Crews who fix joist hangers, straps and other steel connectors still drive most of those nails by hammer, and our dealers ask for something faster.
We need a hand-held pneumatic nailer that drives nails through the ready-punched holes of such connectors.

1. Nails: 38 mm long, shank 3.33 to 3.76 mm, full round head of 7.2 mm, in strips collated at 30 degrees and up to 150 mm long. The tool holds two strips and reloads without tools.
2. The user must be able to set the nail in the chosen hole by feel.
3. It drives flush into structural softwood at 6.2 bar, and is rated for 8.3 bar. The inlet takes a male 1/4 NPT air plug.
4. It fires one nail, only when the nose is pressed on the work first and the trigger pulled second (full sequential actuation, ISO 11148-13). It must not fire when the hose is coupled, nor become ready to fire under its own weight.
5. It must not fire once the nails run out.
6. Trigger pull: 25 N at most.
7. Mass: 3.2 kg at most, without nails and hose.
8. At most 500 mm long, to work between joists at 600 mm centres; 360 mm high and 105 mm wide.
9. Held in one hand, which must be kept off cold metal. The user can turn the exhaust away from the face.
10. Outdoor sites: rain, sawdust, 0 to 40 °C, oiled air.
11. Wearing parts last 100,000 nails and can be changed by a service dealer.
12. Volume is 8,000 a year. Factory cost is 120 euros at most, with tooling spread over five years.
13. We machine, assemble and pressure-test in house. Regional suppliers offer sand, die and investment castings, forgings, extrusions, pressings, weldments, sintered and injection-moulded metal, plastics, rubber, springs, heat treatment and plating.

---

**How much blow, and how long a stroke**

I take the mean resistance of a 3.76 mm nail in dense softwood as about 1 kN, so 38 mm of driving needs some 38 J. Less than half of a piston's ideal work usually reaches the nail, so I aim for about 100 J at 6.2 bar. A 50 mm bore gives 1,963 mm² × 0.62 MPa = 1,217 N, and over 88 mm that is 107 J.

The stroke follows from the nail. The blade's tip waits about 6 mm above the next head, the head travels about 81 mm to the work, and the blade runs 1 mm beyond.

A 40 mm bore would need 137 mm of stroke for the same work. That lifts the top of the body from 300 to about 349 mm, nearly all of the height allowed, and puts weight far from the hand. A 60 mm bore widens the body from 94 to about 104 mm, which leaves 1 mm, and adds metal all round. I keep 50 mm.

**Much air, little finger force**

The cylinder must fill at once, but the finger has only 25 N. A trigger valve that fed the cylinder through a 20 mm seat would carry 314 mm² × 0.83 MPa = 261 N, far too much for any trigger this short. So the trigger only vents a pilot room, and a ring-shaped main valve on the head of the cylinder does the work.

That valve is 66 mm across and sits on the sleeve's 56 mm rim. With the pilot vented, 6.2 bar under the 958 mm² outside the rim lifts it with 594 N. Its spring holds 43 mm × 3.0 N/mm = 129 N. A lift of 4.6 mm opens about 740 mm². As it lifts, its hollow stem closes on a polyurethane exhaust seal. When the hose is coupled, the pilot room fills a little later than the reservoir; I estimate 85 N of lift at worst, below the spring's 129 N.

**Bringing the piston back**

A return spring under the piston, say 12 coils of 2.5 mm wire, closes to 30 mm and is struck at every shot, which I don't trust for 100,000 nails. Stored air needs no spring: holes, a rubber band and a sealed room do it. After 73.5 mm the piston's O-ring passes ten 2.5 mm ports. Air lifts the check band and fills the room round the lower sleeve, and when the top is vented it passes under the sleeve's foot and lifts the piston. An acetal flange with two O-rings parts this room from the reservoir. The price is that below about 3 bar the piston may not come all the way back.

The sleeve is 6061 aluminium, honed and hard anodised. The piston is 7075. The 6.9 mm blade is 42CrMo4, hardened to 52 HRC and ground, and screws into the piston so that it can be replaced. A nitrile bumper takes the piston's last energy. Polyurethane would probably outlast it, so the bumper is a service part.

**Body and air store**

The handle is hollow and adds to the reservoir. Milled from solid, the housing would start as a block of about 245 × 94 × 133 mm, over 8 kg of aluminium. The cost aim rules that out. With 40,000 housings in five years a die pays, so housing, cap and end plug are A380 die castings with machined seats, and the cores draw straight up, down and along the handle. The cap's opening is about 5,400 mm², so 8.3 bar pushes it off with 4.5 kN, or 1.1 kN for each of four M5 screws. They reach 12.5 mm into the aluminium.

The inlet has a straight 1/4-18 NPSC thread. The tapered plug wedges in it and needs sealant. TPE moulded over the handle keeps the palm off the metal. It runs on over the valve housing beside the trigger finger, with a hole on each side for the spool pin.

**Finding the hole**

A fixed point beside the nail's path would stand at least 3.6 mm off the axis and find the wrong place. So a hardened probe stands under the bore with half a cone for a tip, and a groove in its back leads the nail into the same hole. The passing nail swings it forward by up to 9 degrees, about 6 mm at the tip, and a small spring returns it.

The nose is forged 42CrMo4, milled and hardened to 46 HRC. Rails, bore, nail slot and magazine seat need cutters anyway, so a finer casting would save little. The bore is 7.7 mm for the 7.2 mm head, and 8.1 mm at the muzzle. The slot is 4.2 mm for the 3.76 mm shank.

**One order only**

With an ordinary trip lever a held trigger fires whenever the nose is bumped, which the brief forbids. Here the contact element ends in a fork just in front of the trigger. Pressed first, the fork's root lifts the lever's toe, and the trigger then raises the lever's other end and its middle lifts the valve pin. Pulled first, the trigger swings the low-hanging toe behind the fork, out of reach. The vent opens at 1.95 mm of pin lift.

The upper contact element is a 2.28 mm strip bent round the nose and case-hardened, because it strikes its acetal guide block after every shot. It hides one nose screw, so it comes off before the nose in service. One spring could reset both lever and trigger, but its break could leave the toe within the fork's reach. So a second, lighter spring stands round it, wound the other way. Either one alone presses the lever down and the trigger with it, the lighter with 1.6 N against some 0.1 N of their weight.

**Feeding at 30 degrees**

Two strips take 300 mm along the rail. A compression spring behind the follower would close to perhaps 70 mm, which adds 61 mm of length and makes 503 mm. A bought 6.5 N constant-force spring rolls up on the follower instead. The magazine is one open aluminium extrusion, which also serves the cost aim.

Strips enter from the rear. The user draws the follower back over them, and its sprung claw drops behind the last nail. There is no one-way stop for the nails, so with the magazine level the claw can drag a strip back a little. The feed spring's end is only hooked on.

As the last nails arrive, a steel bar on the follower stands over a lug on the contact element and stops it after 1.5 mm. A few nails stay in the magazine.

**Building it**

Screws, washers, spring pins, O-rings and the feed spring are bought. Bumper, then sleeve with band, flange and collar, then piston and blade go into the housing. Blade seal and nose close the bottom. The cap is built with its valve and screwed on over the gasket. Trigger valve and end plug follow, then contact elements and guide block, magazine, follower and end cap, and last the trigger. Every tool is tested for leaks, firing order and flush driving.

**Check against the brief**

1. Nails and loading: met. The follower travels 350 mm for 300 mm of strip.
2. Hole by feel: to be tested.
3. Flush at 6.2 bar: to be tested; the ideal work is 107 J. The 8.3 bar rating needs a proof test. The air plug fits, with sealant.
4. Firing order: partly met. The nose must come first, but while it stays pressed each new pull fires again; full sequential actuation also wants the nose released between shots. The trip lever needs a catch that keeps its toe off the fork after each shot until the nose is lifted, which also cures point 5; it has to be worked out within the 25 N pull. Coupling the hose: to be tested. Own weight: met by calculation, about 49 N at the 7 mm that firing needs, against 28 N, or some 30 N with two strips. The contact spring's 1.1 mm wire gives 44 N of that. A 1 mm wire, 1.1⁴ = 1.46 times less stiff, would give 30 N, and 35 N in all would be a thin margin. The price is that the user pushes 14 N harder. It is still to be tested with a hose hanging from the tool.
5. No firing when empty: partly met. The bar locks the contact element once the nose is lifted; if the nose stays pressed after the last shot, another pull can fire a blank.
6. Trigger pull: about 19 N, some 2 N of it from the lever's second spring, plus seal friction and the catch, to be tested.
7. Mass: met, 2.86 kg.
8. Size: met, 442 × 324 × 94 mm.
9. Hand: partly met. About 2 mm of TPE or more lies round the handle behind the trigger, and about 2 mm over the valve housing, which the trigger finger would otherwise touch. The bare ears that carry the trigger pin are still within that finger's reach. They need a cover, and it has to be worked out how the trigger then gets past it into its slot. Exhaust: met, the deflector turns by hand.
10. Weather: to be tested. The nose is only blackened and needs oil.
11. Life: to be tested, the bumper first. Dealer service: met; the blade needs a pin spanner.
12. Cost: not shown yet. Suppliers' prices, our machining and assembly time, and the tooling spread over 40,000 tools must be summed against the 120 euros before release. Die castings, the single extrusion and moulded small parts serve it.

The model that follows has neither the catch nor the ears' cover yet, and both hold up its release.

design.py (build123d, millimetres) builds the pieces and their assembly, and ends with product, the parts list, where each made piece names the folder of its shop programs. Its other words: bodies: what moves as one, the first standing still; joins: how the copies of a body hold; joints: a tree, each at 0 in the pose drawn; after: joints that move first; holds_by: the pair that keeps a setting, or hand, or load; stops: copies that meet at the end of a range; couples: gears, screws, belts and cables; followers: pushed along until they touch; springs: their two ends; order: each copy with the way it comes from, and how far; show: about six seconds of the product at work; stands: false if it is held, hung or bolted down; yearly: how many are made in a year; spec: the ratings, loads, sizes and flows of such a product. Part 1 of 3:

FILE: design.py
"""Pneumatic metal connector nailer. Castings and outlines share one layout frame: Z is the drive axis, the probe's tip is z = 0."""
from functools import cache
from math import cos, radians, sin, tan

from build123d import *


CUT, KEEP = Mode.SUBTRACT, Mode.INTERSECT
SIDES = (-1, 1)

# Levels on the drive axis
NOSE_TIP, NOSE_SEAT, FOOT, FLOOR = 24, 118.5, 124, 128
DECK, GASKET, CAP_SEAT, PLATFORM = 257, 0.5, 263.5, 290.3
CAP_BASE = DECK + GASKET
STOCK = 0.5  # on machined faces of die castings
GATE_FLAT = 0.6  # sinks the gate's vestige under the rim of a round moulding
CAP_SCREWS = [(sx * 29.6, sy * 33) for sx in SIDES for sy in SIDES]
NOSE_SCREWS = [(sx * 24, sy * 22) for sx in SIDES for sy in SIDES]

# Cylinder
BORE, STROKE, BLADE, BLADE_TIP, PRESSURE = 50, 88, 6.9, 96, 8.3
BLADE_FLAT, SEAL_PEG = 0.5, (-7.5, 0)  # the flat passes the next nail's head; the pegged seal keeps it facing the magazine
SLEEVE_OD, SLEEVE_FOOT, SLEEVE_TOP, COLLAR_SEAT = 57, 142, 256, 244
CHECK_PORTS, PORT_D, PORT_COUNT = 172, 2.5, 10
FLANGE_OD, FLANGE_Z, FLANGE_H, FLANGE_LEAD = 77, 179, 9, 1.4
PISTON_Z, PISTON_H, PISTON_WELL, BLADE_SEAL = 240, 11, 4.5, 20
VALVE_OD, STEM_OD, VALVE_H, VALVE_LIFT, LIP_SINK = 66, 26, 8, 4.6, 0.6
VALVE_BORE_END, VALVE_STOP, GALLERY_FLOOR, CHAMBER_ROOF, SPRING_ROOF, SEAL_ROOF, SEAL_RECESS = 269.5, 271.3, 280.8, 283, 287, 286, 30.6
PILOT_X, PILOT_D, PILOT_START, PILOT_END, CAP_PILOT_D = 46, 5, 242.5, 208.5, 4.5
CAP_PILOT, PILOT_WELL = ((46.6, 0, CAP_BASE), (30.5, 0, 274.5)), [(x, y, 2.5) for x, y in ((43.4, -9), (49.8, -9), (49.8, 9), (43.4, 9))]

# Trigger and its valve
TRIGGER_PIN, LEVER_PIN, BLOCK_PIN, PIN_SINK = (50.5, 195.7), (71.6, 184.6), (44.5, 168.8), 5
TRIGGER_SWING, TRIGGER_STOP = 20, 202.7
BLOCK_LUG = 6  # radius of the guide block's lugs round their pin
SLOT_W, SLOT_FRONT, SLOT_RELIEF, SLOT_ROOF, EAR, BOSS = 18.4, 41.5, 0.6, 201.8, 16.5, 13
VALVE_X, SPOOL_Z, SPOOL_SPLIT, SPOOL_STEP, SPOOL_BOSS, SPOOL_TOP = 56.25, 199.2, 208, 213, 221, 227
SPOOL_D, SPOOL_NECK, SPOOL_BORE, STEM_Z, STEM_LIFT = 18, 12, 5.8, 187.4, 3.7
VALVE_PINS = [(VALVE_X + s * 9.5, 202.1) for s in SIDES]
SUNK_PINS = [(VALVE_PINS[1], BOSS), (BLOCK_PIN, EAR)]

# Handle
HANDLE_Z, HANDLE_END, PLUG_BORE, PLUG_BORE_X, PLUG_GROOVE_X = 226, 191, 32, 163, 170.5
PLUG_SCREWS, PLUG_SEAT = [(s * 20.3, 219.7) for s in SIDES], 204.3
INLET, INLET_THREAD = (206.6, 0, 237.4), 13.5
RIB_X, RIB_PITCH, RIB_L, RIB_W, RIB_Z = 81.7, 20.5, 15.3, 3, 214.3

# Nose and contact elements
NAIL_X, NAIL_BORE, NAIL_SLOT, HEAD_WAY = -0.5, 7.7, 4.2, 8.2  # for 3.76 x 38 connector nails
MUZZLE, MUZZLE_TOP = 8.1, 61  # wider than the bore above it, so that the head meets no ledge
RAIL_FRONT, RAIL_BACK, RAIL_Y, GROOVE_Y, GROOVE_W, RAIL_TOP = -7.6, 0.8, 7, 5.2, 4, 75.5
CONTACT_TRAVEL, CONTACT_FACE, CONTACT_SCREW, CONTACT_PIP = 9, -14.2, 63.5, 78.3
STRIP, STRIP_R, ARM_Y, STEP_Z, TONGUE_X, SEAR_Z, TONGUE_TOP, BLOCK_TOP = 2.28, 2.3, 18, 140, 46.3, 169.9, 181.2, 178
SPRING_X, SPRING_Z, SPRING_SEAT, TANG_TOP = CONTACT_FACE - STRIP / 2, 93, 103.7, 109.7
PROBE_PIN, PROBE_T, PROBE_SLOT, PROBE_SWING, PROBE_HEEL, PROBE_SPRING = (-16.7, 35.2), 5.8, 6.2, 9, 40, (-20.5, 46)

# Magazine: depths are measured square to its top edge
ANGLE, MAG_Z, MAG_FRONT, MAG_REAR, MAG_DEPTH, MAG_Y = 30, 95, 12.5, 382.4, 49.2, 10.3
CHANNEL_Y, CHANNEL_DEPTH, TRACK_FLOOR, HEAD_DEPTH = 8.3, 21.1, 47.4, 4
MAG_SCREWS, HANDLE_BOLT, CAP_BOLT, CAP_BAND, CHEEK_Y, LUG_T = (21, 35), 207.8, 366, 379.2, 15.5, 7
PLATE_Y, PLATE_T, PAD_Y, FOLLOWER_REAR, BAR_SCREW = -8.5, 2.5, -15.4, 75.7, (17, 77.4)
CLAW_PIN, CLAW_Y, CLAW_Z, CLAW_SWING, CLAW_SPRING = (31.3, -14.2), -17.3, (79.7, 86), 9, (49, 84.5)
DRUM_X, DRUM_D, COIL_D, COIL_W = 57.6, 21, 24.6, 5.6
COS, SIN = cos(radians(ANGLE)), sin(radians(ANGLE))
FEED = (CAP_BAND - FOLLOWER_REAR) / COS
MAGAZINE = Pos(0, 0, MAG_Z) * Rot(0, -ANGLE, 0)

# Sections along Z: z, front, rear, half width, fullness in front and behind
BODY = [(FOOT - STOCK, -37.3, 36.4, 36.5, 2.7, 2.7), (151, -41.5, 38.5, 39, 2.25, 2.3), (188, -46, 42, 42.3, 2, 2.1), (223, -50, 43.5, 43.3, 2, 2.1), (DECK + STOCK, -52, 44, 43.6, 2, 2.1)]
COLLAR = [(195, -49, 41, 43, 2.3, 2.9), (232, -52.6, 42.8, 44.2, 2.4, 3.15), (DECK + STOCK, -53.7, 43.4, 44.6, 2.4, 3.2)]
RETURN_ROOM = [(FLOOR, -34, 33, 33.3, 2.6, 2.6), (151, -36.2, 35, 35.3, 2.15, 2.15), (FLANGE_Z, -37.2, 37.2, 37.2, 2, 2)]
RESERVOIR = [(190, -41.5, 39, 39, 2, 2.05), (223, -45.5, 39.7, 39.7, 2.05, 2.3), (DECK + STOCK, -48, 40.4, 40.4, 2.1, 2.5)]
CAP_BOSS = [(189, 11.2), (223.5, 10), (DECK + 1, 8.8)]  # z and diameter of the bosses under the cap screws
# The cap's dome: its lowest section, then height, setback of the front, inset all round and slope of each section
CAP_DOME = (41.6, 42.8, 2.4, 3.2)
CAP_ROWS = [(CAP_SEAT - 1, 0, 0, 0), (268, 0.4, 0.15, -0.03), (273.5, 0.8, 0.3, -0.06), (279, 1.2, 0.45, -0.09), (283.5, 1.6, 0.6, -0.116), (286.6, 1.8, 1.2, -0.116), (289.2, 1.8, 3.2, -0.116), (290.45, 1.8, 6.8, -0.116)]
# Sections along X: x, bottom, top, half width, fullness below and above
GRIP = [(52, 186, 244, 18.6, 4.5, 2.8), (66, 187, 244.4, 18.2, 4.2, 2.7), (80, 191.5, 245.5, 17.8, 4.2, 2.6), (94, 197.5, 246.8, 17.6, 3.6, 2.5), (108, 199.4, 248.1, 17.8, 2.6, 2.5),
        (124, 199.6, 249, 18.2, 2.2, 2.5), (140, 199, 249, 18.8, 2.1, 2.5), (154, 194.3, 248.6, 19.6, 1.9, 2.5), (169, 182, 248.1, 20.8, 1.7, 2.5)]
GRIP_BLEND = [(54.5, 215, 253.2, 17.5, 2, 3.6), (57, 215, 246.9, 17.5, 2, 3.3), (61.5, 215, 243.9, 17.5, 2, 2.8)]
HANDLE = [(40, 204, 241.8, 15.8, 3, 2.8), (66, 204, 242.4, 15.8, 3, 2.7), (94, 204.4, 244.6, 15.6, 2.4, 2.4), (124, 204.6, 246.4, 16.2, 2.1, 2.3), (148, 204, 246.6, 17.2, 2, 2.3), (170, 202, 246.6, 19.3, 2, 2.3)]
HEEL = [(168.5, 190, 247.1, 19.8, 1.7, 2.3), (171.5, 191, 246.9, 23.5, 1.7, 2.2), (174.5, 192, 246.7, 25.5, 1.7, 2.1), (208, 200, 244.6, 25.5, 2.3, 2.1)]
HANDLE_ROOM = [(34, 213, 238.3, 11.2, 2.6, 2.6), (80, 212.2, 239.6, 12, 2.3, 2.3), (130, 211.3, 240.7, 13.2, 2.05, 2.05), (PLUG_BORE_X, 210.6, 241.4, 15.4, 2, 2)]
SEAM = [(173.5, 249), (HANDLE_END, 218), (HANDLE_END, 180)]


def mag(x, depth):
    """The layout point at x that lies so deep under the magazine's top edge."""
    return x, MAG_Z + (x * SIN - depth) / COS


def on_rail(x, depth):
    """The same point in the magazine's own frame."""
    return (x - depth * SIN) / COS, -depth


def outline(points):
    """A face through (u, v) corners; a third number rounds that corner."""
    clockwise = sum((b[0] - a[0]) * (b[1] + a[1]) for a, b in zip(points, points[1:] + points[:1])) > 0
    with BuildSketch() as sketch:
        Polygon(*[p[:2] for p in points][::-1 if clockwise else 1], align=None)
        for p in points:
            if len(p) > 2:
                fillet(sketch.vertices().sort_by_distance(p[:2])[0], p[2])
    return sketch.face()


def box(u0, v0, u1, v1, *radius):
    return [(u0, v0, *radius), (u1, v0, *radius), (u1, v1, *radius), (u0, v1, *radius)]


def prism(points, plane, height, taper=0):
    """The outline on a plane, extruded and narrowing by the draft."""
    with BuildPart() as part:
        extrude(outline(points), abs(height), (0, 0, 1))
        if taper:
            draft(part.faces().sort_by(Axis.Z)[1:-1], Plane.XY, taper)
    return plane * (part.solid() if height > 0 else part.solid().mirror(Plane.XY))


def slab(points, y0, y1, taper=0):
    """A side outline (x, z), true at y0."""
    return prism(points, Plane.XZ.offset(-y0), y0 - y1, taper)


def both(points, half, taper=1):
    """A side outline drafted both ways from the middle plane."""
    near = slab(points, 0, -half, taper)
    return near.fuse(near.mirror(Plane.XZ))


def plan(points, z0, z1, taper=0):
    """A plan outline (x, y), true at z0."""
    return prism(points, Plane.XY.offset(z0), z1 - z0, taper)


def turned(profile):
    """A profile (radius, z) revolved about Z."""
    return Solid.revolve(Plane.XZ * outline(profile), 360, Axis.Z)


def rod(start, end, d, d_end=None):
    way = Vector(end) - Vector(start)
    plane = Plane(start, z_dir=way)
    return Solid.make_cone(d / 2, d_end / 2, way.length, plane) if d_end else Solid.make_cylinder(d / 2, way.length, plane)


def cross(at, y0, y1, d, d_end=None):
    """A round along Y at (x, z)."""
    return rod((at[0], y0, at[1]), (at[0], y1, at[1]), d, d_end)


def upright(at, z0, z1, d, d_end=None):
    """A round along Z at (x, y)."""
    return rod((*at, z0), (*at, z1), d, d_end)


def section(row, along="Z", grow=0, lean=0):
    """A smooth oval round the drive axis, or round the handle's axis."""
    at, low, high, half, *fullness = row
    middle, points = (0 if along == "Z" else HANDLE_Z), []
    for step in range(24):
        c, s = -sin(radians(15 * step)), cos(radians(15 * step))
        n = fullness[c > 0]
        r = (abs(c) ** n + abs(s) ** n) ** (-1 / n)
        a, y = middle + r * c * (grow + (high - middle if c > 0 else middle - low)), r * s * (half + grow)
        points.append((a, y, at + lean * a) if along == "Z" else (at, y, a))
    ways = [(Vector(points[(i + 1) % 24]) - Vector(points[i - 1])) / 2 for i in range(24)]
    return Wire([Edge.make_spline([points[i % 24] for i in range(a, a + 7)], [ways[a], ways[(a + 6) % 24]], parameters=list(range(7)), scale=False) for a in (2, 8, 14, 20)])


def lofted(rows, along="Z", grow=0, ruled=False):
    return Solid.make_loft([section(row, along, grow) for row in rows], ruled)


def groove(r, z, cord, depth=0.8):
    """Profile points, upward, of an O-ring groove in an outside face of radius r."""
    return [(r, z - 0.68 * cord), (r - depth * cord, z - 0.68 * cord), (r - depth * cord, z + 0.68 * cord), (r, z + 0.68 * cord)]


def gate_flat(r, height):
    """What a drafted flat for the gate takes off a rim of radius r."""
    return slab([(r - GATE_FLAT, 0), (r, 0), (r, height), (r - GATE_FLAT - 0.01 * height, height)], -r, r)


# ---------------------------------------------------------------- housing, grip, cap

PANEL = Plane((0, -41.2, DECK), x_dir=(1, 0, 0), z_dir=(0, -1, -0.062))


@cache
def housing_outside():
    with BuildPart() as shape:
        add(lofted(BODY))
        # Collars round the cap screws
        collar = lofted(COLLAR)
        add(collar & both([(-60, 262), (-16, 262), (-16, 220), (-60, 240.8)], 50))
        add(collar & both([(19, 262), (50, 262), (50, 225), (40, 193.5), (19, 203.5)], 50))
        # Side panels, recessed at the top
        panel = prism([(-22, 25), (24, 25), (24, -121.5), (-22, -101, 20)], PANEL.offset(-4), 12, 35)
        recess = prism([(-15.5, 25), (17.2, 25), (17.2, -32.5), (-15.5, -17, 17)], PANEL.offset(7), -7, 30)
        label_seat = slab([(-12.1, 236, 2), (15.4, 225, 11), (15.4, 152, 1.5), (-12.1, 164, 13)], -50, -30) - lofted(BODY, grow=2.8)
        panel = (lofted(BODY, grow=3.2) & panel) - recess - label_seat
        add([panel, panel.mirror(Plane.XZ)])
        # Front guard with two pockets
        guard = both([(-60, 223.4), (-37, 223.4, 9), (-35.3, 151.3, 5), (-60, 151.3)], 36, 2)
        for low, high, rear in ((188.4, 217.6, -42), (156, 185.6, -40.6)):
            pocket = slab([(-65, high), (rear, high, 2.5), (rear + 0.8, low, 2.5), (-65, low)], -30, 0, 1.5)
            guard -= [pocket, pocket.mirror(Plane.XZ)]
        add(lofted(BODY, grow=2) & guard)
        # Rear rib, trigger ears and valve boss
        spine = both([(30, DECK + STOCK + 2), (54, DECK + STOCK + 2), (54, 177, 30), (52, 158.6), (39.2, 152.2, 8), (37, 138), (30, 138)], BOSS + 1, 1.5)
        add(spine)
        add(both([(41.8, 207.2, 4), (54.6, 207.2, 2), (54.6, 180), (52.9, 164, 3), (39.6, 164, 4)], EAR, 1.5))
        add(both([(50, 224), (50, 195), (87.6, 195), (90, 197.4), (86, 206), (86, 224)], BOSS, 1.5) & plan([(40, -14), (80, -14), (92, -6), (92, 6), (80, 14), (40, 14)], 190, 230))
        # Handle, its heel and the foot over the magazine
        add(lofted(HANDLE, "X"))
        add(lofted(HEEL, "X", ruled=True))
        add(both([(150, 210), (150, 199), (157, 193.5), (160.5, 187.5), (180, 199), (180, 210)], 4, 2))
        add(under_handle(), mode=CUT)
        add([beyond_seam(), plan(box(-60, -50, 60, 50), DECK + STOCK, 270)], mode=CUT)
    return shape.solid()


def under_handle(parting=0):
    """Room for the magazine under the handle's heel, drafted away from the parting."""
    near = slab([mag(150, -0.9), mag(240, -0.9), (240, 160), (150, 160)], parting - 38, parting, 1)
    return near.fuse(near.mirror(Plane.XZ.offset(-parting)))


def beyond_seam():
    return slab([*SEAM, (240, 180), (240, 249)], -30, 30)


@cache
def housing_cores():
    # The hollows as cast, drawn out upward, downward and along the handle
    with BuildPart() as body:
        add(lofted(RETURN_ROOM))
        r = FLANGE_OD / 2  # the flange's seat and its lead-in
        add(turned([(0, FLANGE_Z), (r - 0.47, FLANGE_Z), (r - 0.27, 187.6), (r + 0.45, RESERVOIR[0][0]), (0, RESERVOIR[0][0])]))
        add(lofted(RESERVOIR))
        boss = plan([(-7.9, -6.2, 3), (14, -6.2), (14, 6.2), (-7.9, 6.2, 3)], FLOOR - 1, SLEEVE_FOOT + 3.5, 1.7)
        sleeve_seat = upright((0, 0), SLEEVE_FOOT, SLEEVE_FOOT + 4, SLEEVE_OD - 0.5, SLEEVE_OD - 0.2)
        add([Plane((*at, 0), x_dir=(*at, 0), z_dir=(0, 0, 1)) * boss - sleeve_seat for at in NOSE_SCREWS], mode=CUT)
        add([Solid.make_loft([Wire.make_circle(d / 2, Plane((*at, z), (*at, 0))) for z, d in CAP_BOSS]) for at in CAP_SCREWS], mode=CUT)
        add([upright(at, DECK + STOCK, DECK - 12, 3.9, 3.2) for at in CAP_SCREWS])
        add(plan(PILOT_WELL, DECK + STOCK, PILOT_START, 2))
        add(upright((PILOT_X, 0), DECK + STOCK, PILOT_START, PILOT_D + 1.2, PILOT_D + 0.6))  # lets the drill down past the well's wall to a flat start
        add(upright((PILOT_X, 0), PILOT_START, 219.5, 4.6, 3.4))
    with BuildPart() as under:
        add(plan(box(SLOT_FRONT, -SLOT_W / 2 - 0.4, 82.4, SLOT_W / 2 + 0.4), 150, SLOT_ROOF, 0.5))
        add(plan(box(SLOT_FRONT - SLOT_RELIEF, -4, 45, 4), 150, 184, 0.5))  # room for the trip lever's toe
        (x, z), r = BLOCK_PIN, BLOCK_LUG + 0.3  # grooves for the guide block's lugs
        lug_way = slab([(x - r - 0.8, FOOT - STOCK), (x - r + 0.1, z + r, BLOCK_LUG), (x, z + r), (x, FOOT - STOCK)], -12, 12)
        add([lug_way & plan(box(30, s * 5.7, 50, s * 10), FOOT - STOCK, BLOCK_TOP, 1) for s in SIDES])
        add(plan(box(68.5, -9.1, 81.9, 9.1), SLOT_ROOF, TRIGGER_STOP, 1))
        add(plan(box(68.7, -6.2, 81.5, 6.2, 2), SLOT_ROOF, 209, 3))
        add([upright((44.2, s * 6.9), SLOT_ROOF, 217.5, 4.2, 3.3) for s in SIDES])
        add(upright((VALVE_X, 0), SLOT_ROOF, SPOOL_STEP, SPOOL_D - 0.5, SPOOL_D - 0.95))
        lead_in = Pos(VALVE_X, 0) * turned([(0, SLOT_ROOF), (9.9, SLOT_ROOF), (9.7, 203.7), (8.6, 205.2), (0, 205.2)])  # takes the O-ring past the pin holes
        add(lead_in & plan(box(40, -9.1, 70, 9.1), SLOT_ROOF, 206, 1))
        r = SPOOL_NECK / 2  # the upper spool's seat and its lead-in
        add(Pos(VALVE_X, 0) * turned([(0, SPOOL_STEP), (r + 0.5, SPOOL_STEP), (r - 0.25, SPOOL_STEP + 2), (r - 0.33, SPOOL_BOSS + 0.3), (0, SPOOL_BOSS + 0.3)]))
        add(upright((0, 0), FOOT - STOCK, FLOOR, BLADE_SEAL - 0.5, BLADE_SEAL - 0.95))
        add([upright(at, FOOT - STOCK, FOOT + 14, 4.7, 3.9) for at in NOSE_SCREWS])
    with BuildPart() as handle:
        add(lofted(HANDLE_ROOM, "X"))
        r = PLUG_BORE / 2  # the plug's seat, behind a lead-in that takes its O-ring past the slanted mouth
        add(Pos(0, 0, HANDLE_Z) * Rot(0, 90, 0) * turned([(0, PLUG_BORE_X), (r - 0.48, PLUG_BORE_X), (r - 0.26, 172.8), (r + 0.7, 175.8), (r + 1, HANDLE_END + 1), (0, HANDLE_END + 1)]))
        add(slab([(30, 200), (30, SPOOL_BOSS + 0.6), (68, SPOOL_BOSS - 0.2), (76, 200)], -20, 20), mode=CUT)
        add(plan([(30, -5), (50.1, -4.3, 3), (50.1, 4.3, 3), (30, 5)], 200, 250), mode=CUT)
        add([rod((HANDLE_END, y, z), (HANDLE_END - deep, y, z), *d) for y, z in PLUG_SCREWS for deep, *d in ((2, 5.8, 5.6), (12, 3.9, 3.2))])
        # Pockets that thin the heel
        add(prism([(-3.5, 199, 1.5), (3.5, 199, 1.5), (17.2, 210.4, 1.5), (14.8, 213.8, 1.5), (5.5, 207.2, 8), (-5.5, 207.2, 8), (-14.8, 213.8, 1.5), (-17.2, 210.4, 1.5)], Plane.YZ.offset(HANDLE_END), -20.5, 1))
        add([rod((HANDLE_END, s * 20.2, 229), (HANDLE_END - 16, s * 20.2, 229), 4.6, 3.8) for s in SIDES])
    return body.part, under.part, handle.part


def tapped(start, way, d, thread, drill, depth):
    """A blind thread with the tap drill's hole beyond it."""
    start, way = Vector(start), Vector(way)
    return [rod(start, start + way * thread, d), rod(start, start + way * depth, drill)]

@cache
def make_housing():
    with BuildPart() as housing:
        add(housing_outside())
        for core in housing_cores():
            add(core, mode=CUT)
        # Machined faces and seats
        add([plan(box(-60, -50, 60, 50), DECK, 270), plan(box(-60, -50, 60, 50), 110, FOOT)], mode=CUT)
        add([upright((0, 0), FLANGE_Z, 195, FLANGE_OD), upright((0, 0), SLEEVE_FOOT, 150, SLEEVE_OD + 0.1), upright((0, 0), FOOT, FLOOR, BLADE_SEAL)], mode=CUT)
        add([upright((VALVE_X, 0), SLOT_ROOF - 1, SPOOL_STEP, SPOOL_D), upright((VALVE_X, 0), SPOOL_STEP, SPOOL_BOSS + 0.6, SPOOL_NECK)], mode=CUT)
        add(Pos(PILOT_X, 0) * turned([(0, PILOT_END - 0.9), (PILOT_D / 2, PILOT_END), (PILOT_D / 2, DECK), (0, DECK)]), mode=CUT)
        add(rod((PLUG_BORE_X, 0, HANDLE_Z), (HANDLE_END + 1, 0, HANDLE_Z), PLUG_BORE), mode=CUT)
        add([hole for at in CAP_SCREWS for hole in tapped((*at, DECK), (0, 0, -1), 5, 14, 4.2, 17)], mode=CUT)
        add([hole for at in NOSE_SCREWS for hole in tapped((*at, FOOT), (0, 0, 1), 6, 14.5, 5, 16.5)], mode=CUT)
        add([hole for at in PLUG_SCREWS for hole in tapped((HANDLE_END, *at), (-1, 0, 0), 5, 13, 4.2, 15)], mode=CUT)
        add([cross(at, -20, 20, 3) for at in (*VALVE_PINS, BLOCK_PIN)] + [cross(TRIGGER_PIN, -20, 20, 3.1)], mode=CUT)
        add([cross(at, side * y, side * (y - (PIN_SINK - 3) / 2), PIN_SINK, 3) for at, y in SUNK_PINS for side in SIDES], mode=CUT)
    return housing.part


def bevelled(rib):
    flanks = [face for face in rib.faces() if face.geom_type != GeomType.BSPLINE]
    return rib.chamfer(0.8, None, [edge for face in flanks for edge in face.edges() if edge.geom_type != GeomType.LINE])

@cache
def grip_outside():
    with BuildPart() as shape:
        add(lofted(GRIP, "X"))
        saddle = plan([(36, -17.8), (55.6, -19.2, 7), (55.6, 19.2, 7), (36, 17.8)], 200, 253.6)
        add(saddle)
        add(lofted(GRIP_BLEND, "X", ruled=True))
        # Five loops of rib over the back of the handle
        proud = lofted(GRIP, "X", grow=1.1)
        loops = [slab([(61.4, 260), (61.4, 221, 6), (76.5, 212.5, 2.5), (76.5, 260)], -25, 25) - slab([(64.4, 260), (64.4, 222.8, 3), (73.5, 217.6, 0.6), (73.5, 260)], -25, 25)]
        for x in (RIB_X + i * RIB_PITCH for i in range(4)):
            loops.append(slab(box(x, RIB_Z, x + RIB_L, 270, 5), -25, 25) - slab(box(x + RIB_W, RIB_Z + RIB_W, x + RIB_L - RIB_W, 275, 2), -25, 25))
        add([bevelled((proud & loop).solid()) for loop in loops])
        # Crease along the fingers' hollow
        crease = slab([(84, 196), (95, 204, 20), (131, 207.2, 100), (150, 204, 30), (166, 196), (165, 194.4), (149.5, 202.2, 28), (131, 205.4, 98), (95.6, 202.2, 18), (85, 194.4)], -25, 25)
        add(crease - lofted(GRIP, "X", grow=-0.5), mode=CUT)
        add(slab([(41.5, 260), (41.5, 215.3, 14), (91.3, 196.7), (91.3, 185), (155, 185), (155, 193.8), (167.8, 201, 12), (167.8, 260)], -30, 30), mode=KEEP)
    return shape.solid()


def finger_skin():
    """The grip's skin over the valve housing, open for the trigger and the spool pin."""
    with BuildPart() as skin:
        add(both([(56, 212), (56, 193), (90, 193), (96, 199), (96, 212)], BOSS + 2.3) & plan([(50, -16), (81.2, -16), (98, -4.8), (98, 4.8), (81.2, 16), (50, 16)], 190, 215))
        add([plan(box(50, -9.7, 87.3, 9.7), 190, 195.4), cross(VALVE_PINS[1], -20, 20, PIN_SINK + 1)], mode=CUT)
    return skin.part


def make_grip():
    with BuildPart() as grip:
        add(grip_outside())
        add(finger_skin())
        add(housing_outside(), mode=CUT)
    return grip.solids().sort_by(SortBy.VOLUME)[-1]


@cache
def cap_outside():
    with BuildPart() as lobe:
        add(plan([(25, -13.3), (53, -13.3, 7), (53, 13.3, 7), (25, 13.3)], CAP_BASE, 295, 2.5))
        split(bisect_by=Plane((30.6, 0, 286.6), z_dir=(0.2, 0, 1)), keep=Keep.BOTTOM)
        fillet(lobe.faces().sort_by(Axis.Z)[-1].edges().sort_by(Axis.X)[1:], 5.5)
    rim = COLLAR[-1][1:]
    with BuildPart() as shape:
        add(Solid.make_loft([section((z, -51.9 + back, *CAP_DOME), grow=-inset, lean=lean) for z, back, inset, lean in CAP_ROWS]))
        # Wells for the four screws
        for x, y in CAP_SCREWS:
            sx, sy = x / abs(x), y / abs(y)
            add(plan([(sx * 22.8, sy * 26.2, 6.5), (sx * 70, sy * 26.2), (sx * 70, sy * 70), (sx * 22.8, sy * 70)], 302, CAP_SEAT - 2, 1.2), mode=CUT)
        add(lobe.part)
        # Flange
        add(Solid.make_loft([section((z, *rim), grow=g) for z, g in ((CAP_BASE - STOCK, 0), (CAP_SEAT - 2.3, -0.15), (CAP_SEAT, -1.2))], True))
        add(plan([(30, -14), (54.2, -14, 3), (54.2, 14, 3), (30, 14)], CAP_BASE - STOCK, CAP_SEAT - 1, 2))
        # Ribs that carry on the side panels
        for x, top in ((-14.4, 290.4), (16.2, 286.8)):
            rib = plan([(x - 5.6, 36), (x - 5.6, 41), (x - 1.8, 45.9), (x + 1.8, 45.9), (x + 5.6, 41), (x + 5.6, 36)], CAP_BASE - STOCK, 295, 1)
            rib &= prism([(30, 250), (30, top), (39.5, top), (46, top - 5.5), (46, 250)], Plane.YZ.offset(x - 7), 14)
            add([rib, rib.mirror(Plane.XZ)])
        add(upright((0, 0), 280, PLATFORM, 61.6, 61))
        add(upright((0, 0), PLATFORM, 302, 62.4, 63.6), mode=CUT)
        # Exhaust gallery
        gallery = turned([(16.2, 276), (19.5, 276), (20.2, PLATFORM), (14.3, PLATFORM), (14.7, GALLERY_FLOOR), (16, GALLERY_FLOOR)])
        webs = [plan(box(-25, -3.8, 25, 3.8), 275, 291, 2).rotate(Axis.Z, a) for a in (45, 135)]
        add(gallery - webs, mode=CUT)
    return shape.solid()


@cache
def cap_core():
    # The valve chamber as cast, with a lead-in to each bore, and pockets that thin the walls
    r, stem, base = VALVE_OD / 2, STEM_OD / 2, CAP_BASE - STOCK
    with BuildPart() as core:
        add(turned([(0, base), (r + 0.65, base), (r - 0.25, base + 2.5), (r - 0.48, VALVE_BORE_END), (r - 0.95, CHAMBER_ROOF, 1.5), (28.1, CHAMBER_ROOF, 1), (27.8, SPRING_ROOF, 0.8), (23.3, SPRING_ROOF, 0.8),
                    (22.9, VALVE_STOP, 2), (stem + 0.5, VALVE_STOP), (stem - 0.26, VALVE_STOP + 2), (stem - 0.48, SEAL_ROOF), (3.3, SEAL_ROOF), (3.2, PLATFORM), (0, PLATFORM)]))
        add(plan([(-28.4, 22.4, 1.5), (-36, 9, 20), (-36, -9, 20), (-28.4, -22.4, 1.5), (-41.5, -21.5, 2), (-47.5, -8, 10), (-47.5, 8, 10), (-41.5, 21.5, 2)], base, 287, 2.5))
        add(plan(PILOT_WELL, base, 279, 1.5))
        flank, rear = [(3, 35.3), (11, 33.7), (20.3, 29.6), (20.3, 37.6), (11, 39.4), (3, 39.9)], [(35.7, 4.1), (40.2, 4.1), (40, 9), (37.7, 13), (35.8, 23), (28, 23), (33.8, 12.5)]
        for pocket, sx, top in ((flank, -1, 283.6), (flank, 1, 282.5), (rear, 1, 279.3)):
            add([plan([(sx * x, sy * y, 1) for x, y in pocket], base, top, 1.2) for sy in SIDES])
        add([upright(at, base, CAP_SEAT, 5.8, 5.5) for at in CAP_SCREWS])
    return core.part


def make_cap():
    with BuildPart() as cap:
        add(cap_outside())
        add(cap_core(), mode=CUT)
        add(plan(box(-60, -50, 60, 50), 250, CAP_BASE), mode=CUT)
        add([upright((0, 0), CAP_BASE, VALVE_BORE_END, VALVE_OD), upright((0, 0), VALVE_BORE_END, SEAL_ROOF, STEM_OD)], mode=CUT)
        add(upright((0, 0), GALLERY_FLOOR, SEAL_ROOF, SEAL_RECESS), mode=CUT)  # takes the exhaust seal, and opens the stem's bore to the gallery
        start, end = map(Vector, CAP_PILOT)
        add(rod(start + (start - end) * 0.2, end, CAP_PILOT_D), mode=CUT)
    return cap.part


def make_gasket():
    with BuildPart() as gasket:
        add(Solid.extrude(Face(section((0, *COLLAR[-1][1:]))), (0, 0, GASKET)))
        add(plan([(30, -13.8), (53.8, -13.8, 3), (53.8, 13.8, 3), (30, 13.8)], 0, GASKET))
        window = Solid.extrude(Face(section((0, *RESERVOIR[-1][1:]), grow=-1)), (0, 0, GASKET)) - [upright(at, 0, GASKET, 11.2) for at in CAP_SCREWS]
        add([window, plan(PILOT_WELL, 0, GASKET)], mode=CUT)
        add([upright(at, 0, GASKET, 5.5) for at in CAP_SCREWS], mode=CUT)
    return gasket.part


def deflector_room():
    with BuildPart() as room:
        add(turned([(7.6, 0), (27.4, 0), (27.1, 4.6, 1), (7.9, 4.6, 0.8)]))
        add(slab([(-18, 0), (-18, 4.6), (-26.5, 8), (-40, 8), (-40, 0)], -15, 15) & plan(box(-45, -11.8, -10, 11.8), 0, 12, 1))
    return room.part


def make_deflector():
    with BuildPart() as deflector:
        add(turned([(5.3, 0), (29.8, 0), (29.2, 6.7, 1.5), (18.8, 6.7), (18, 7.7), (11.2, 7.7), (11.1, 7), (5.4, 7)]))
        rib = plan(box(27, -1.7, 30.6, 1.7), 0, 6.4, 5)
        add([rib.rotate(Axis.Z, 15 * i) for i in range(-8, 9)])
        # Hood over the mouth, with a lip for the finger
        hood = slab([(-17, 0), (-17, 6.5), (-26, 9.9, 6), (-34.8, 9.9), (-34.8, 8), (-28.6, 8), (-27, 0)], -16, 16)
        add(hood & plan([(-10, -14), (-35, -14, 4), (-35, 14, 4), (-10, 14)], 0, 12, 1))
        add(deflector_room(), mode=CUT)
    return deflector.part


NUT_SHANK, NUT_HEAD, NUT_NECK, NUT_H, NUT_FLUTES = 10.3, 21.6, 7.7, 9.3, 12


NUT_FLUTE_AT, NUT_FLUTE = NUT_HEAD / 2 + 0.6, 3.2
VALVE_NUT = [(3, 0), (NUT_SHANK / 2, 0), (NUT_SHANK / 2, NUT_NECK), (NUT_HEAD / 2, NUT_NECK), (NUT_HEAD / 2, NUT_H), (3, NUT_H)]


def make_valve_nut():
    with BuildPart() as nut:
        add(turned(VALVE_NUT))
        with PolarLocations(NUT_FLUTE_AT, NUT_FLUTES):
            Hole(NUT_FLUTE / 2)
    return nut.part


# ---------------------------------------------------------------- motor

EXHAUST_SEAL, CUSHION = (10.6, 29, 3), (24.2, 42, 3)  # bore, outside, thickness
STEM_TOP, VALVE_R, STEM_R = SEAL_ROOF - EXHAUST_SEAL[2] + LIP_SINK - VALVE_LIFT - SLEEVE_TOP, VALVE_OD / 2 - 0.1, STEM_OD / 2 - 0.1
VALVE_RINGS, VALVE_GLAND, SEAT_T, PISTON_RING = (5.2, 17.8), 0.84, 2, 5.5
SEAT_RIM = [(30.2, 0), (30.3, SEAT_T)]
SEAT_KEY = [(24, 0), (24, SEAT_T - 1.1), (22.5, SEAT_T - 1.1), (22.5, SEAT_T)]
# The exhaust lip stands on the stem's outer edge, so that air all but balances the open valve and the spring shuts it
MAIN_VALVE = [(10, 0), *SEAT_KEY, (VALVE_R - 0.5, SEAT_T), (VALVE_R, SEAT_T + 0.5), *groove(VALVE_R, VALVE_RINGS[0], 2, VALVE_GLAND), (VALVE_R, VALVE_H - 0.3), (VALVE_R - 0.3, VALVE_H),
              (STEM_R - 0.6, VALVE_H), (STEM_R - 0.6, VALVE_H + CUSHION[2]), (STEM_R, VALVE_H + CUSHION[2]), *groove(STEM_R, VALVE_RINGS[1], 2, VALVE_GLAND), (STEM_R, STEM_TOP), (STEM_R - 0.4, STEM_TOP), (10, STEM_TOP - 3)]


def make_main_valve():
    with BuildPart() as valve:
        add(turned(MAIN_VALVE))
    return valve.part


def make_seat_seal():
    """Hard nitrile, vulcanised onto the main valve and into its groove."""
    with BuildPart() as seal:
        add(turned(SEAT_RIM + SEAT_KEY[::-1]))
    return seal.part


def make_valve_cushion():
    return tube(*CUSHION)


def make_exhaust_seal():
    return tube(*EXHAUST_SEAL)


STOP_Z, STOP_H, POST_R, POST_BEAD, POST_NECK, POST_SEAT, POST_BORE, POST_SINK = PISTON_Z + PISTON_H - PISTON_WELL, 5.5, 12.5, 8.5, 7.9, 7.9, 6.4, 11
POST_FOOT, STOP_LIP, POST_TOP, SEAL_CLAMP = 2.2, STOP_H - 2.15, SEAL_ROOF - STOP_Z, EXHAUST_SEAL[2] - 0.5
POST = [(POST_SINK / 2, POST_FOOT), (POST_BEAD - 0.5, POST_FOOT), (POST_BEAD, POST_FOOT + 0.5), (POST_BEAD, STOP_LIP), (POST_NECK, STOP_LIP), (POST_NECK, STOP_H), (POST_R, STOP_H), (POST_R, STOP_H + 1.4),
        (8.5, STOP_H + 2.2), (7.5, STOP_H + 4), (7.5, POST_TOP - SEAL_CLAMP), (5.5, POST_TOP - SEAL_CLAMP), (5.5, POST_TOP),
        (POST_BORE / 2, POST_TOP), (POST_BORE / 2, POST_SEAT), (POST_SINK / 2, POST_SEAT)]


def make_post():
    """Holds the exhaust seal and the piston stop; its flange keeps the main valve in the cap when that is taken off."""
    with BuildPart() as post:
        add(turned(POST))
    return post.part


def make_piston_stop():
    with BuildPart() as stop:
        add(turned([(POST_BEAD + 0.3, 0), (POST_R - 0.2, 0), (POST_R, STOP_H), (POST_NECK - 0.1, STOP_H), (POST_NECK - 0.1, STOP_LIP), (POST_BEAD + 0.2, STOP_LIP)]))
    return stop.part


SLEEVE_R, SLEEVE_L, BAND_Z, SHOULDER, UPPER_SHOULDER = SLEEVE_OD / 2, SLEEVE_TOP - SLEEVE_FOOT, CHECK_PORTS - SLEEVE_FOOT, FLANGE_Z + FLANGE_H + 0.2 - SLEEVE_FOOT, COLLAR_SEAT - SLEEVE_FOOT
BAND_SEAT, BAND_T, BAND_W = SLEEVE_R - 1.5, 2, 9
BAND_ID, SHOULDER_R = 2 * BAND_SEAT - 1.4, SLEEVE_R + 1.3
SLEEVE = [(BORE / 2, 0), (SLEEVE_R - 0.3, 0), (SLEEVE_R, 0.8), (SLEEVE_R, BAND_Z - 5), (BAND_SEAT, BAND_Z - 5), (BAND_SEAT, BAND_Z + 5), (SLEEVE_R, BAND_Z + 5),
          *groove(SLEEVE_R, FLANGE_Z + FLANGE_H / 2 - SLEEVE_FOOT, 2, 0.7), (SLEEVE_R, SHOULDER), (SHOULDER_R, SHOULDER), (SHOULDER_R, SHOULDER + 3), (SLEEVE_R, SHOULDER + 3),
          (SLEEVE_R, UPPER_SHOULDER - 3), (SHOULDER_R, UPPER_SHOULDER - 3), (SHOULDER_R, UPPER_SHOULDER), (SLEEVE_R, UPPER_SHOULDER),
          (SLEEVE_R, SLEEVE_L - 0.5), (SLEEVE_R - 0.5, SLEEVE_L), (BORE / 2 + 0.5, SLEEVE_L), (BORE / 2, SLEEVE_L - 1.5)]
# The piston's O-ring crosses the ports in this relief without touching their edges
PORT_RELIEF = [(BORE / 2, BAND_Z + 3.7), (BORE / 2 + 0.5, BAND_Z + 1.7), (BORE / 2 + 0.5, BAND_Z - 1.7), (BORE / 2, BAND_Z - 3.7)]


def make_sleeve():
    """It stands on four bosses, and the return air passes under its foot between them."""
    with BuildPart() as sleeve:
        add(turned(SLEEVE + PORT_RELIEF))
        add([rod((20, 0, BAND_Z), (32, 0, BAND_Z), PORT_D).rotate(Axis.Z, i * 360 / PORT_COUNT) for i in range(PORT_COUNT)], mode=CUT)
    return sleeve.part


COLLAR_R, COLLAR_POSTS = 37.6, 6


def make_sleeve_collar():
    """Its posts stand under the cap and hold the sleeve down while the main valve is open."""
    bore, ring, height = SLEEVE_R + 0.2, 7, CAP_BASE - COLLAR_SEAT
    with BuildPart() as collar:
        add(turned([(bore, 0), (bore + 3.1, 0), (bore + 3, ring), (bore + 0.1, ring)]))
        post = turned([(30, 0), (COLLAR_R, 0), (COLLAR_R - 0.2, height), (34, height), (33.6, ring - 0.5, 1), (30, ring - 0.5)]) & plan(box(25, -1.7, 40, 1.7), 0, height, 0.7)
        add([post.rotate(Axis.Z, i * 360 / COLLAR_POSTS) for i in range(COLLAR_POSTS)])
    return collar.part


FLANGE_R = FLANGE_OD / 2 - 0.1
FLANGE_GROOVE = groove(FLANGE_R, FLANGE_H / 2, 2, 0.75)
SKIRT_SLOTS, SKIRT_SLOT_W = 8, 4  # let the air out past the lifted check band


def make_flange(grooved=True):
    """Its slotted skirt cages the check band, which can't lift out of its recess. The O-ring's groove is turned, so no seam crosses it."""
    r, bore, cage, skirt = FLANGE_R, SLEEVE_R + 0.2, BAND_SEAT + BAND_T + 0.9, CHECK_PORTS - BAND_W / 2 - 0.5 - FLANGE_Z
    with BuildPart() as flange:
        add(turned([(bore + 0.1, 0), (cage, 0), (cage + 0.15, skirt), (cage + 1.9, skirt), (cage + 2.2, FLANGE_H - 2.8, 0.8), (r - 4, FLANGE_H - 2.8, 0.8), (r - 3.8, 0), (r - 0.04, 0),
                    *(FLANGE_GROOVE if grooved else [(r + 0.02, FLANGE_H / 2)]), (r - 0.04, FLANGE_H), (bore + 0.5, FLANGE_H), (bore, FLANGE_H - FLANGE_LEAD)]))
        slot = plan(box(cage - 0.7, -SKIRT_SLOT_W / 2, cage + 3, SKIRT_SLOT_W / 2), skirt, 0, 1)
        add([slot.rotate(Axis.Z, i * 360 / SKIRT_SLOTS) for i in range(SKIRT_SLOTS)], mode=CUT)
    return flange.part


def make_check_band():
    return tube(BAND_ID, BAND_ID + 2 * BAND_T, BAND_W)


def make_bumper():
    ledge, top = SLEEVE_FOOT - FLOOR + 0.3, PISTON_Z - STROKE - FLOOR
    with BuildPart() as bumper:
        add(turned([(8.3, 0), (24.4, 0), (22.6, ledge), (20.5, top, 3), (11.5, top, 2), (11, 6)]))
        lobe = plan(box(18, -5, 28, 5, 2), 0, ledge, 2)
        add([lobe.rotate(Axis.Z, 90 * i) for i in range(4)])
    return bumper.part


SEAL_R = BLADE_SEAL / 2 - 0.15


def make_blade_seal():
    # Dished, so that the run-out of the blade's flat stays clear of it until the bumper is crushed by 11
    height = FLOOR - FOOT
    with BuildPart() as seal:
        add([upright((0, 0), 0, height, 2 * SEAL_R), upright(SEAL_PEG, 0, -2.5, 3)])
        add(gate_flat(SEAL_R, height), mode=CUT)
        add(upright((0, 0), height - 1.5, height, 14.4, 15), mode=CUT)
        add(upright((0, 0), 0, height, BLADE + 0.25) & plan(box(-5, -5, BLADE_FLAT + 0.15, 5), 0, height), mode=CUT)
    return seal.part


HUB, HUB_SINK, BLADE_THREAD, PISTON_R = 6.5, 2, 8, BORE / 2 - 0.15
PISTON = [(BLADE_THREAD / 2 + 0.1, -HUB), (8.5, -HUB), (9.5, 0), (PISTON_R - 0.5, 0), (PISTON_R, 0.5), *groove(PISTON_R, PISTON_RING, 3), (PISTON_R, PISTON_H - 0.5), (PISTON_R - 0.5, PISTON_H),
          (15, PISTON_H), (15, PISTON_H - PISTON_WELL), (BLADE_THREAD / 2, PISTON_H - PISTON_WELL), (BLADE_THREAD / 2, HUB_SINK - HUB), (BLADE_THREAD / 2 + 0.1, HUB_SINK - HUB)]
SPANNER_HOLES, SPANNER_HOLE = [(s * 18.5, 0) for s in SIDES], (3, 4.5)  # for the pin spanner that torques it onto the blade


def make_piston():
    d, depth = SPANNER_HOLE
    with BuildPart() as piston:
        add(turned(PISTON))
        add([upright(at, PISTON_H, PISTON_H - depth, d) for at in SPANNER_HOLES], mode=CUT)
    return piston.part


BLADE_SHOULDER, BLADE_HEX, BLADE_HEX_H = PISTON_Z - HUB - BLADE_TIP, 12, 3
BLADE_L, FLAT_END, FLAT_TOOL = BLADE_SHOULDER + 12.5, BLADE_SHOULDER - 10.6, (12.7, 2.286)


def blade_profile(shank=BLADE, thread=BLADE_THREAD):
    r, t, s, under = shank / 2, thread / 2, BLADE_SHOULDER, BLADE_SHOULDER - BLADE_HEX_H
    return [(0, 0), (r - 0.3, 0), (r, 0.3), (r, under - 1.2), (4.6, under), (7, under), (7, s), (3.6, s), (3.6, s + 1.5), (t, s + 1.5), (t, BLADE_L - 0.6), (t - 0.6, BLADE_L), (0, BLADE_L)]

def make_driver_blade():
    with BuildPart() as blade:
        add(turned(blade_profile()))
        with BuildSketch():
            RegularPolygon(BLADE_HEX / 2, 6, major_radius=False)
        extrude(amount=BLADE_L, mode=KEEP)
        (d, corner), run_out = FLAT_TOOL, Pos(BLADE_FLAT, 0, FLAT_END) * Rot(0, 90, 0)
        add([plan(box(BLADE_FLAT, -5, 5, 5), 0, FLAT_END), run_out * turned([(0, 0), (d / 2, 0, corner), (d / 2, 8), (0, 8)])], mode=CUT)
    return blade.part


# ---------------------------------------------------------------- trigger and its valve

SPOOL_R, SPOOL_L, SPOOL_PINS, VENT_SEAT, VENT_D, STEM_D = SPOOL_D / 2 - 0.05, SPOOL_SPLIT - SPOOL_Z, VALVE_PINS[0][1] - SPOOL_Z, 7.2, 2.5, 3
SEAT_BORE, SEAT_LEAD, SEAT_MOUTH, SUPPLY_MOUTH, SPOOL_ROOF = SPOOL_BORE / 2, 0.45, SPOOL_BORE / 2 + 0.25, 1 + STEM_LIFT, SPOOL_TOP - 1.5
LOWER_SPOOL = [(STEM_D / 2 + 0.05, 0), (SPOOL_R, 0), (SPOOL_R, SPOOL_PINS - 1.5), (8, SPOOL_PINS - 1.5), (8, SPOOL_PINS + 1.5), (SPOOL_R, SPOOL_PINS + 1.5), *groove(SPOOL_R, 6.5, 1.5, 0.77), (SPOOL_R, SPOOL_L),
               (SEAT_MOUTH, SPOOL_L), (SEAT_BORE, SPOOL_L - SEAT_LEAD), (SEAT_BORE, SPOOL_L - VENT_SEAT), (STEM_D / 2 + 0.05, SPOOL_L - VENT_SEAT)]


def make_lower_spool():
    """Its floor guides the valve pin; the pilot air leaves by four cross holes."""
    with BuildPart() as spool:
        add(turned(LOWER_SPOOL))
        add([cross((0, SPOOL_PINS), -10, 10, VENT_D).rotate(Axis.Z, a) for a in (0, 90)], mode=CUT)
    return spool.part


def upper_spool_core():
    roof = SPOOL_ROOF - SPOOL_SPLIT
    with BuildPart() as core:
        add(turned([(0, 0), (5, 0), (4.9, SUPPLY_MOUTH - 0.9), (3.9, SUPPLY_MOUTH), (SEAT_MOUTH, SUPPLY_MOUTH), (SEAT_BORE, SUPPLY_MOUTH + SEAT_LEAD), (SEAT_BORE, SUPPLY_MOUTH + 3.5),
                    (SEAT_BORE - 0.1, roof - 1), (2.25, roof), (0, roof)]))
        add([plan(box(-9, -1.9, 9, 1.9), 0, 3, 3).rotate(Axis.Z, a) for a in (0, 90)])
    return core.part


def upper_spool_windows():
    window = plan(box(2.25, -1, 7, 1), SPOOL_TOP - SPOOL_SPLIT, SPOOL_BOSS - SPOOL_SPLIT + 0.5, 1)
    return [window.rotate(Axis.Z, 90 * i) for i in range(4)]


NECK_R, NECK_Z, NECK_TOP, UPPER_SPOOL_L = SPOOL_NECK / 2 - 0.05, SPOOL_STEP - SPOOL_SPLIT, SPOOL_BOSS - SPOOL_SPLIT, SPOOL_TOP - SPOOL_SPLIT
NECK_GROOVE = groove(NECK_R, NECK_Z + 3, 1.5, 0.77)
UPPER_SPOOL = [(0, 0), (7.5, 0), (7.5, NECK_Z), (NECK_R, NECK_Z), *NECK_GROOVE, (NECK_R, NECK_TOP - 1), (5, NECK_TOP), (5, UPPER_SPOOL_L), (0, UPPER_SPOOL_L)]


def make_upper_spool(grooved=True):
    """Supply air enters by four windows in its top and leaves for the pilot passage by four slots in its foot. The O-ring's groove is turned, so no seam crosses it."""
    with BuildPart() as spool:
        add(turned([p for p in UPPER_SPOOL if grooved or p not in NECK_GROOVE]))
        add([upper_spool_core(), *upper_spool_windows()], mode=CUT)
    return spool.part

# Lifting the pin shuts the supply at 1.45 and opens the vent at 1.95
COLLAR_Z, PIN_LAND = SPOOL_SPLIT - STEM_Z, SEAT_BORE - 0.05
VENT_RING, SUPPLY_RING, STEM_SEAT, STEM_L = COLLAR_Z - 2.2, COLLAR_Z + 3.5, COLLAR_Z + 5, COLLAR_Z + 6.5


def pin_groove(z):
    return [(PIN_LAND, z - 0.55), (PIN_LAND - 0.82, z - 0.55), (PIN_LAND - 0.82, z + 0.55), (PIN_LAND, z + 0.55)]


VALVE_PIN = [(0, 0), (0.8, 0), (STEM_D / 2, 0.7), (STEM_D / 2, VENT_RING - 2.1), (PIN_LAND, VENT_RING - 0.75), *pin_groove(VENT_RING), (PIN_LAND, COLLAR_Z), (3.7, COLLAR_Z), (3.7, COLLAR_Z + 1), (PIN_LAND, COLLAR_Z + 1),
             *pin_groove(SUPPLY_RING), (PIN_LAND, SUPPLY_RING + 0.75), (2.1, STEM_SEAT), (1.5, STEM_SEAT), (1.5, STEM_L), (0, STEM_L)]


def make_valve_pin():
    with BuildPart() as pin:
        add(turned(VALVE_PIN))
    return pin.part


TRIGGER_HALF = SLOT_W / 2 - 0.3
# The trip lever, from its pin: eye, crank and the tip of its toe
LEVER_W, LEVER_NECK, LEVER_T, LEVER_EYE, LEVER_R, LEVER_CURL = 12, 6, 1.52, 1.7, 1.2, 270
LEVER_SHOULDER, LEVER_CRANK, LEVER_TIP, LEVER_TOE, LEVER_LAND, LEVER_BEVEL = 18, 22, (-27, -13.4), 15, 0.3, 50
LEVER_LEAD = (4, 1)  # length and depth of the taper that steers the toe back into the fork
LEVER_REST = LEVER_PIN[1] - LEVER_EYE - LEVER_T


def trigger_pocket():
    floor = slab([(44, 176), (53, 176), (53, LEVER_REST), (58, LEVER_REST), (66, 180.9), (76.2, 180.9), (76.6, 205), (44, 205)], -8, 8)
    return floor & plan(box(40, -6.6, 80, 6.6), 205, 175, 0.6)


def make_trigger():
    with BuildPart() as trigger:
        add(both([(47.3, 198.8, 3), (52.6, 198.8, 3), (55.6, 194.8, 2), (61, 194.6), (67, 191.7, 2), (72.5, 194.8, 1), (80, 192.6, 1.5), (78.6, 185, 3), (86, 174.3, 1.2), (82.6, 171.8, 1.2), (77, 177, 8),
                  (54.6, 179.9), (51.5, 180.2), (51.5, 190, 1.5), (47.3, 192.3, 2)], TRIGGER_HALF, 0.6))
        add(trigger_pocket(), mode=CUT)
        # Oval recess, bevel for the finger and countersink in each side
        recess = slab([(58.6, 193.3, 3.6), (70.5, 190.2, 3.6), (68.2, 182.9, 3.6), (56.7, 185.6, 3.6)], -TRIGGER_HALF, 0.9 - TRIGGER_HALF, 40)
        bevel = slab([(53, 178.4), (58.6, 183.6), (72.4, 181.9), (82, 172), (53, 172)], -10, -5) & Plane((58.6, -TRIGGER_HALF, 183.2), z_dir=(-0.035, -1, -0.3)) * Solid.make_cylinder(40, 5)
        for cut in (recess, bevel, cross(LEVER_PIN, -TRIGGER_HALF, 0.6 - TRIGGER_HALF, 4.2, 3)):
            add([cut, cut.mirror(Plane.XZ)], mode=CUT)
        add([cross(TRIGGER_PIN, -10, 10, 3.2), cross(LEVER_PIN, -10, 10, 3)], mode=CUT)
    return trigger.part


def on_toe(along, up):
    """A point of the lever's toe, from its tip."""
    c, s = cos(radians(LEVER_TOE)), sin(radians(LEVER_TOE))
    return LEVER_TIP[0] + along * c - up * s, LEVER_TIP[1] + along * s + up * c


def make_trip_lever():
    # The toe hangs low, so that a trigger pulled first swings it behind the sear before the valve could open
    t, r, slope = LEVER_T, LEVER_R, tan(radians(LEVER_TOE))
    front, back, (x, z), (top_x, top_z) = -LEVER_CRANK, t - LEVER_CRANK, LEVER_TIP, on_toe((t - LEVER_LAND) / tan(radians(LEVER_BEVEL)), t)
    with BuildPart() as lever:
        with BuildSketch(Plane.XZ):
            Circle(LEVER_EYE + t)
            Circle(LEVER_EYE, mode=CUT)
            Rectangle(5, 5, align=(Align.MAX, Align.MAX), mode=CUT)
            add(outline([(0, -LEVER_EYE), (front, -LEVER_EYE, r + t), (front, top_z + (front - top_x) * slope, r), (top_x, top_z), on_toe(0, LEVER_LAND), LEVER_TIP,
                         (back, z + (back - x) * slope, r + t), (back, -LEVER_EYE - t, r), (0, -LEVER_EYE - t)]))
        extrude(amount=LEVER_W / 2, both=True)
        add([plan(box(-30, s * LEVER_NECK / 2, -LEVER_SHOULDER, s * 10, 0.8), -20, 0) for s in SIDES], mode=CUT)
        sole, (run, lead) = Plane((x, 0, z), x_dir=(1, 0, slope), z_dir=(-slope, 0, 1)), LEVER_LEAD
        add([prism([(0, s * (LEVER_NECK / 2 - lead)), (run, s * LEVER_NECK / 2), (0, s * LEVER_NECK / 2)], sole, t) for s in SIDES], mode=CUT)
    return lever.part


TRIGGER_PIN_RING = 2 * EAR + 0.9
TRIGGER_PIN_L = TRIGGER_PIN_RING + 2
TRIGGER_PIN_GROOVE = groove(1.5, TRIGGER_PIN_RING, 1.2, 0.375)
TRIGGER_PIN_BLANK = [(0, -1.5), (3.1, -1.5), (3.5, -1.1), (3.5, 0), (1.5, 0), (1.5, TRIGGER_PIN_L - 0.4), (1.1, TRIGGER_PIN_L), (0, TRIGGER_PIN_L)]


def make_trigger_pin():
    with BuildPart() as pin:
        add(turned(TRIGGER_PIN_BLANK[:5] + TRIGGER_PIN_GROOVE + TRIGGER_PIN_BLANK[5:]))
    return pin.part


BLOCK_BACK, BLOCK_SLOT, BLOCK_WALL = 51.5, 6.7, 2.75
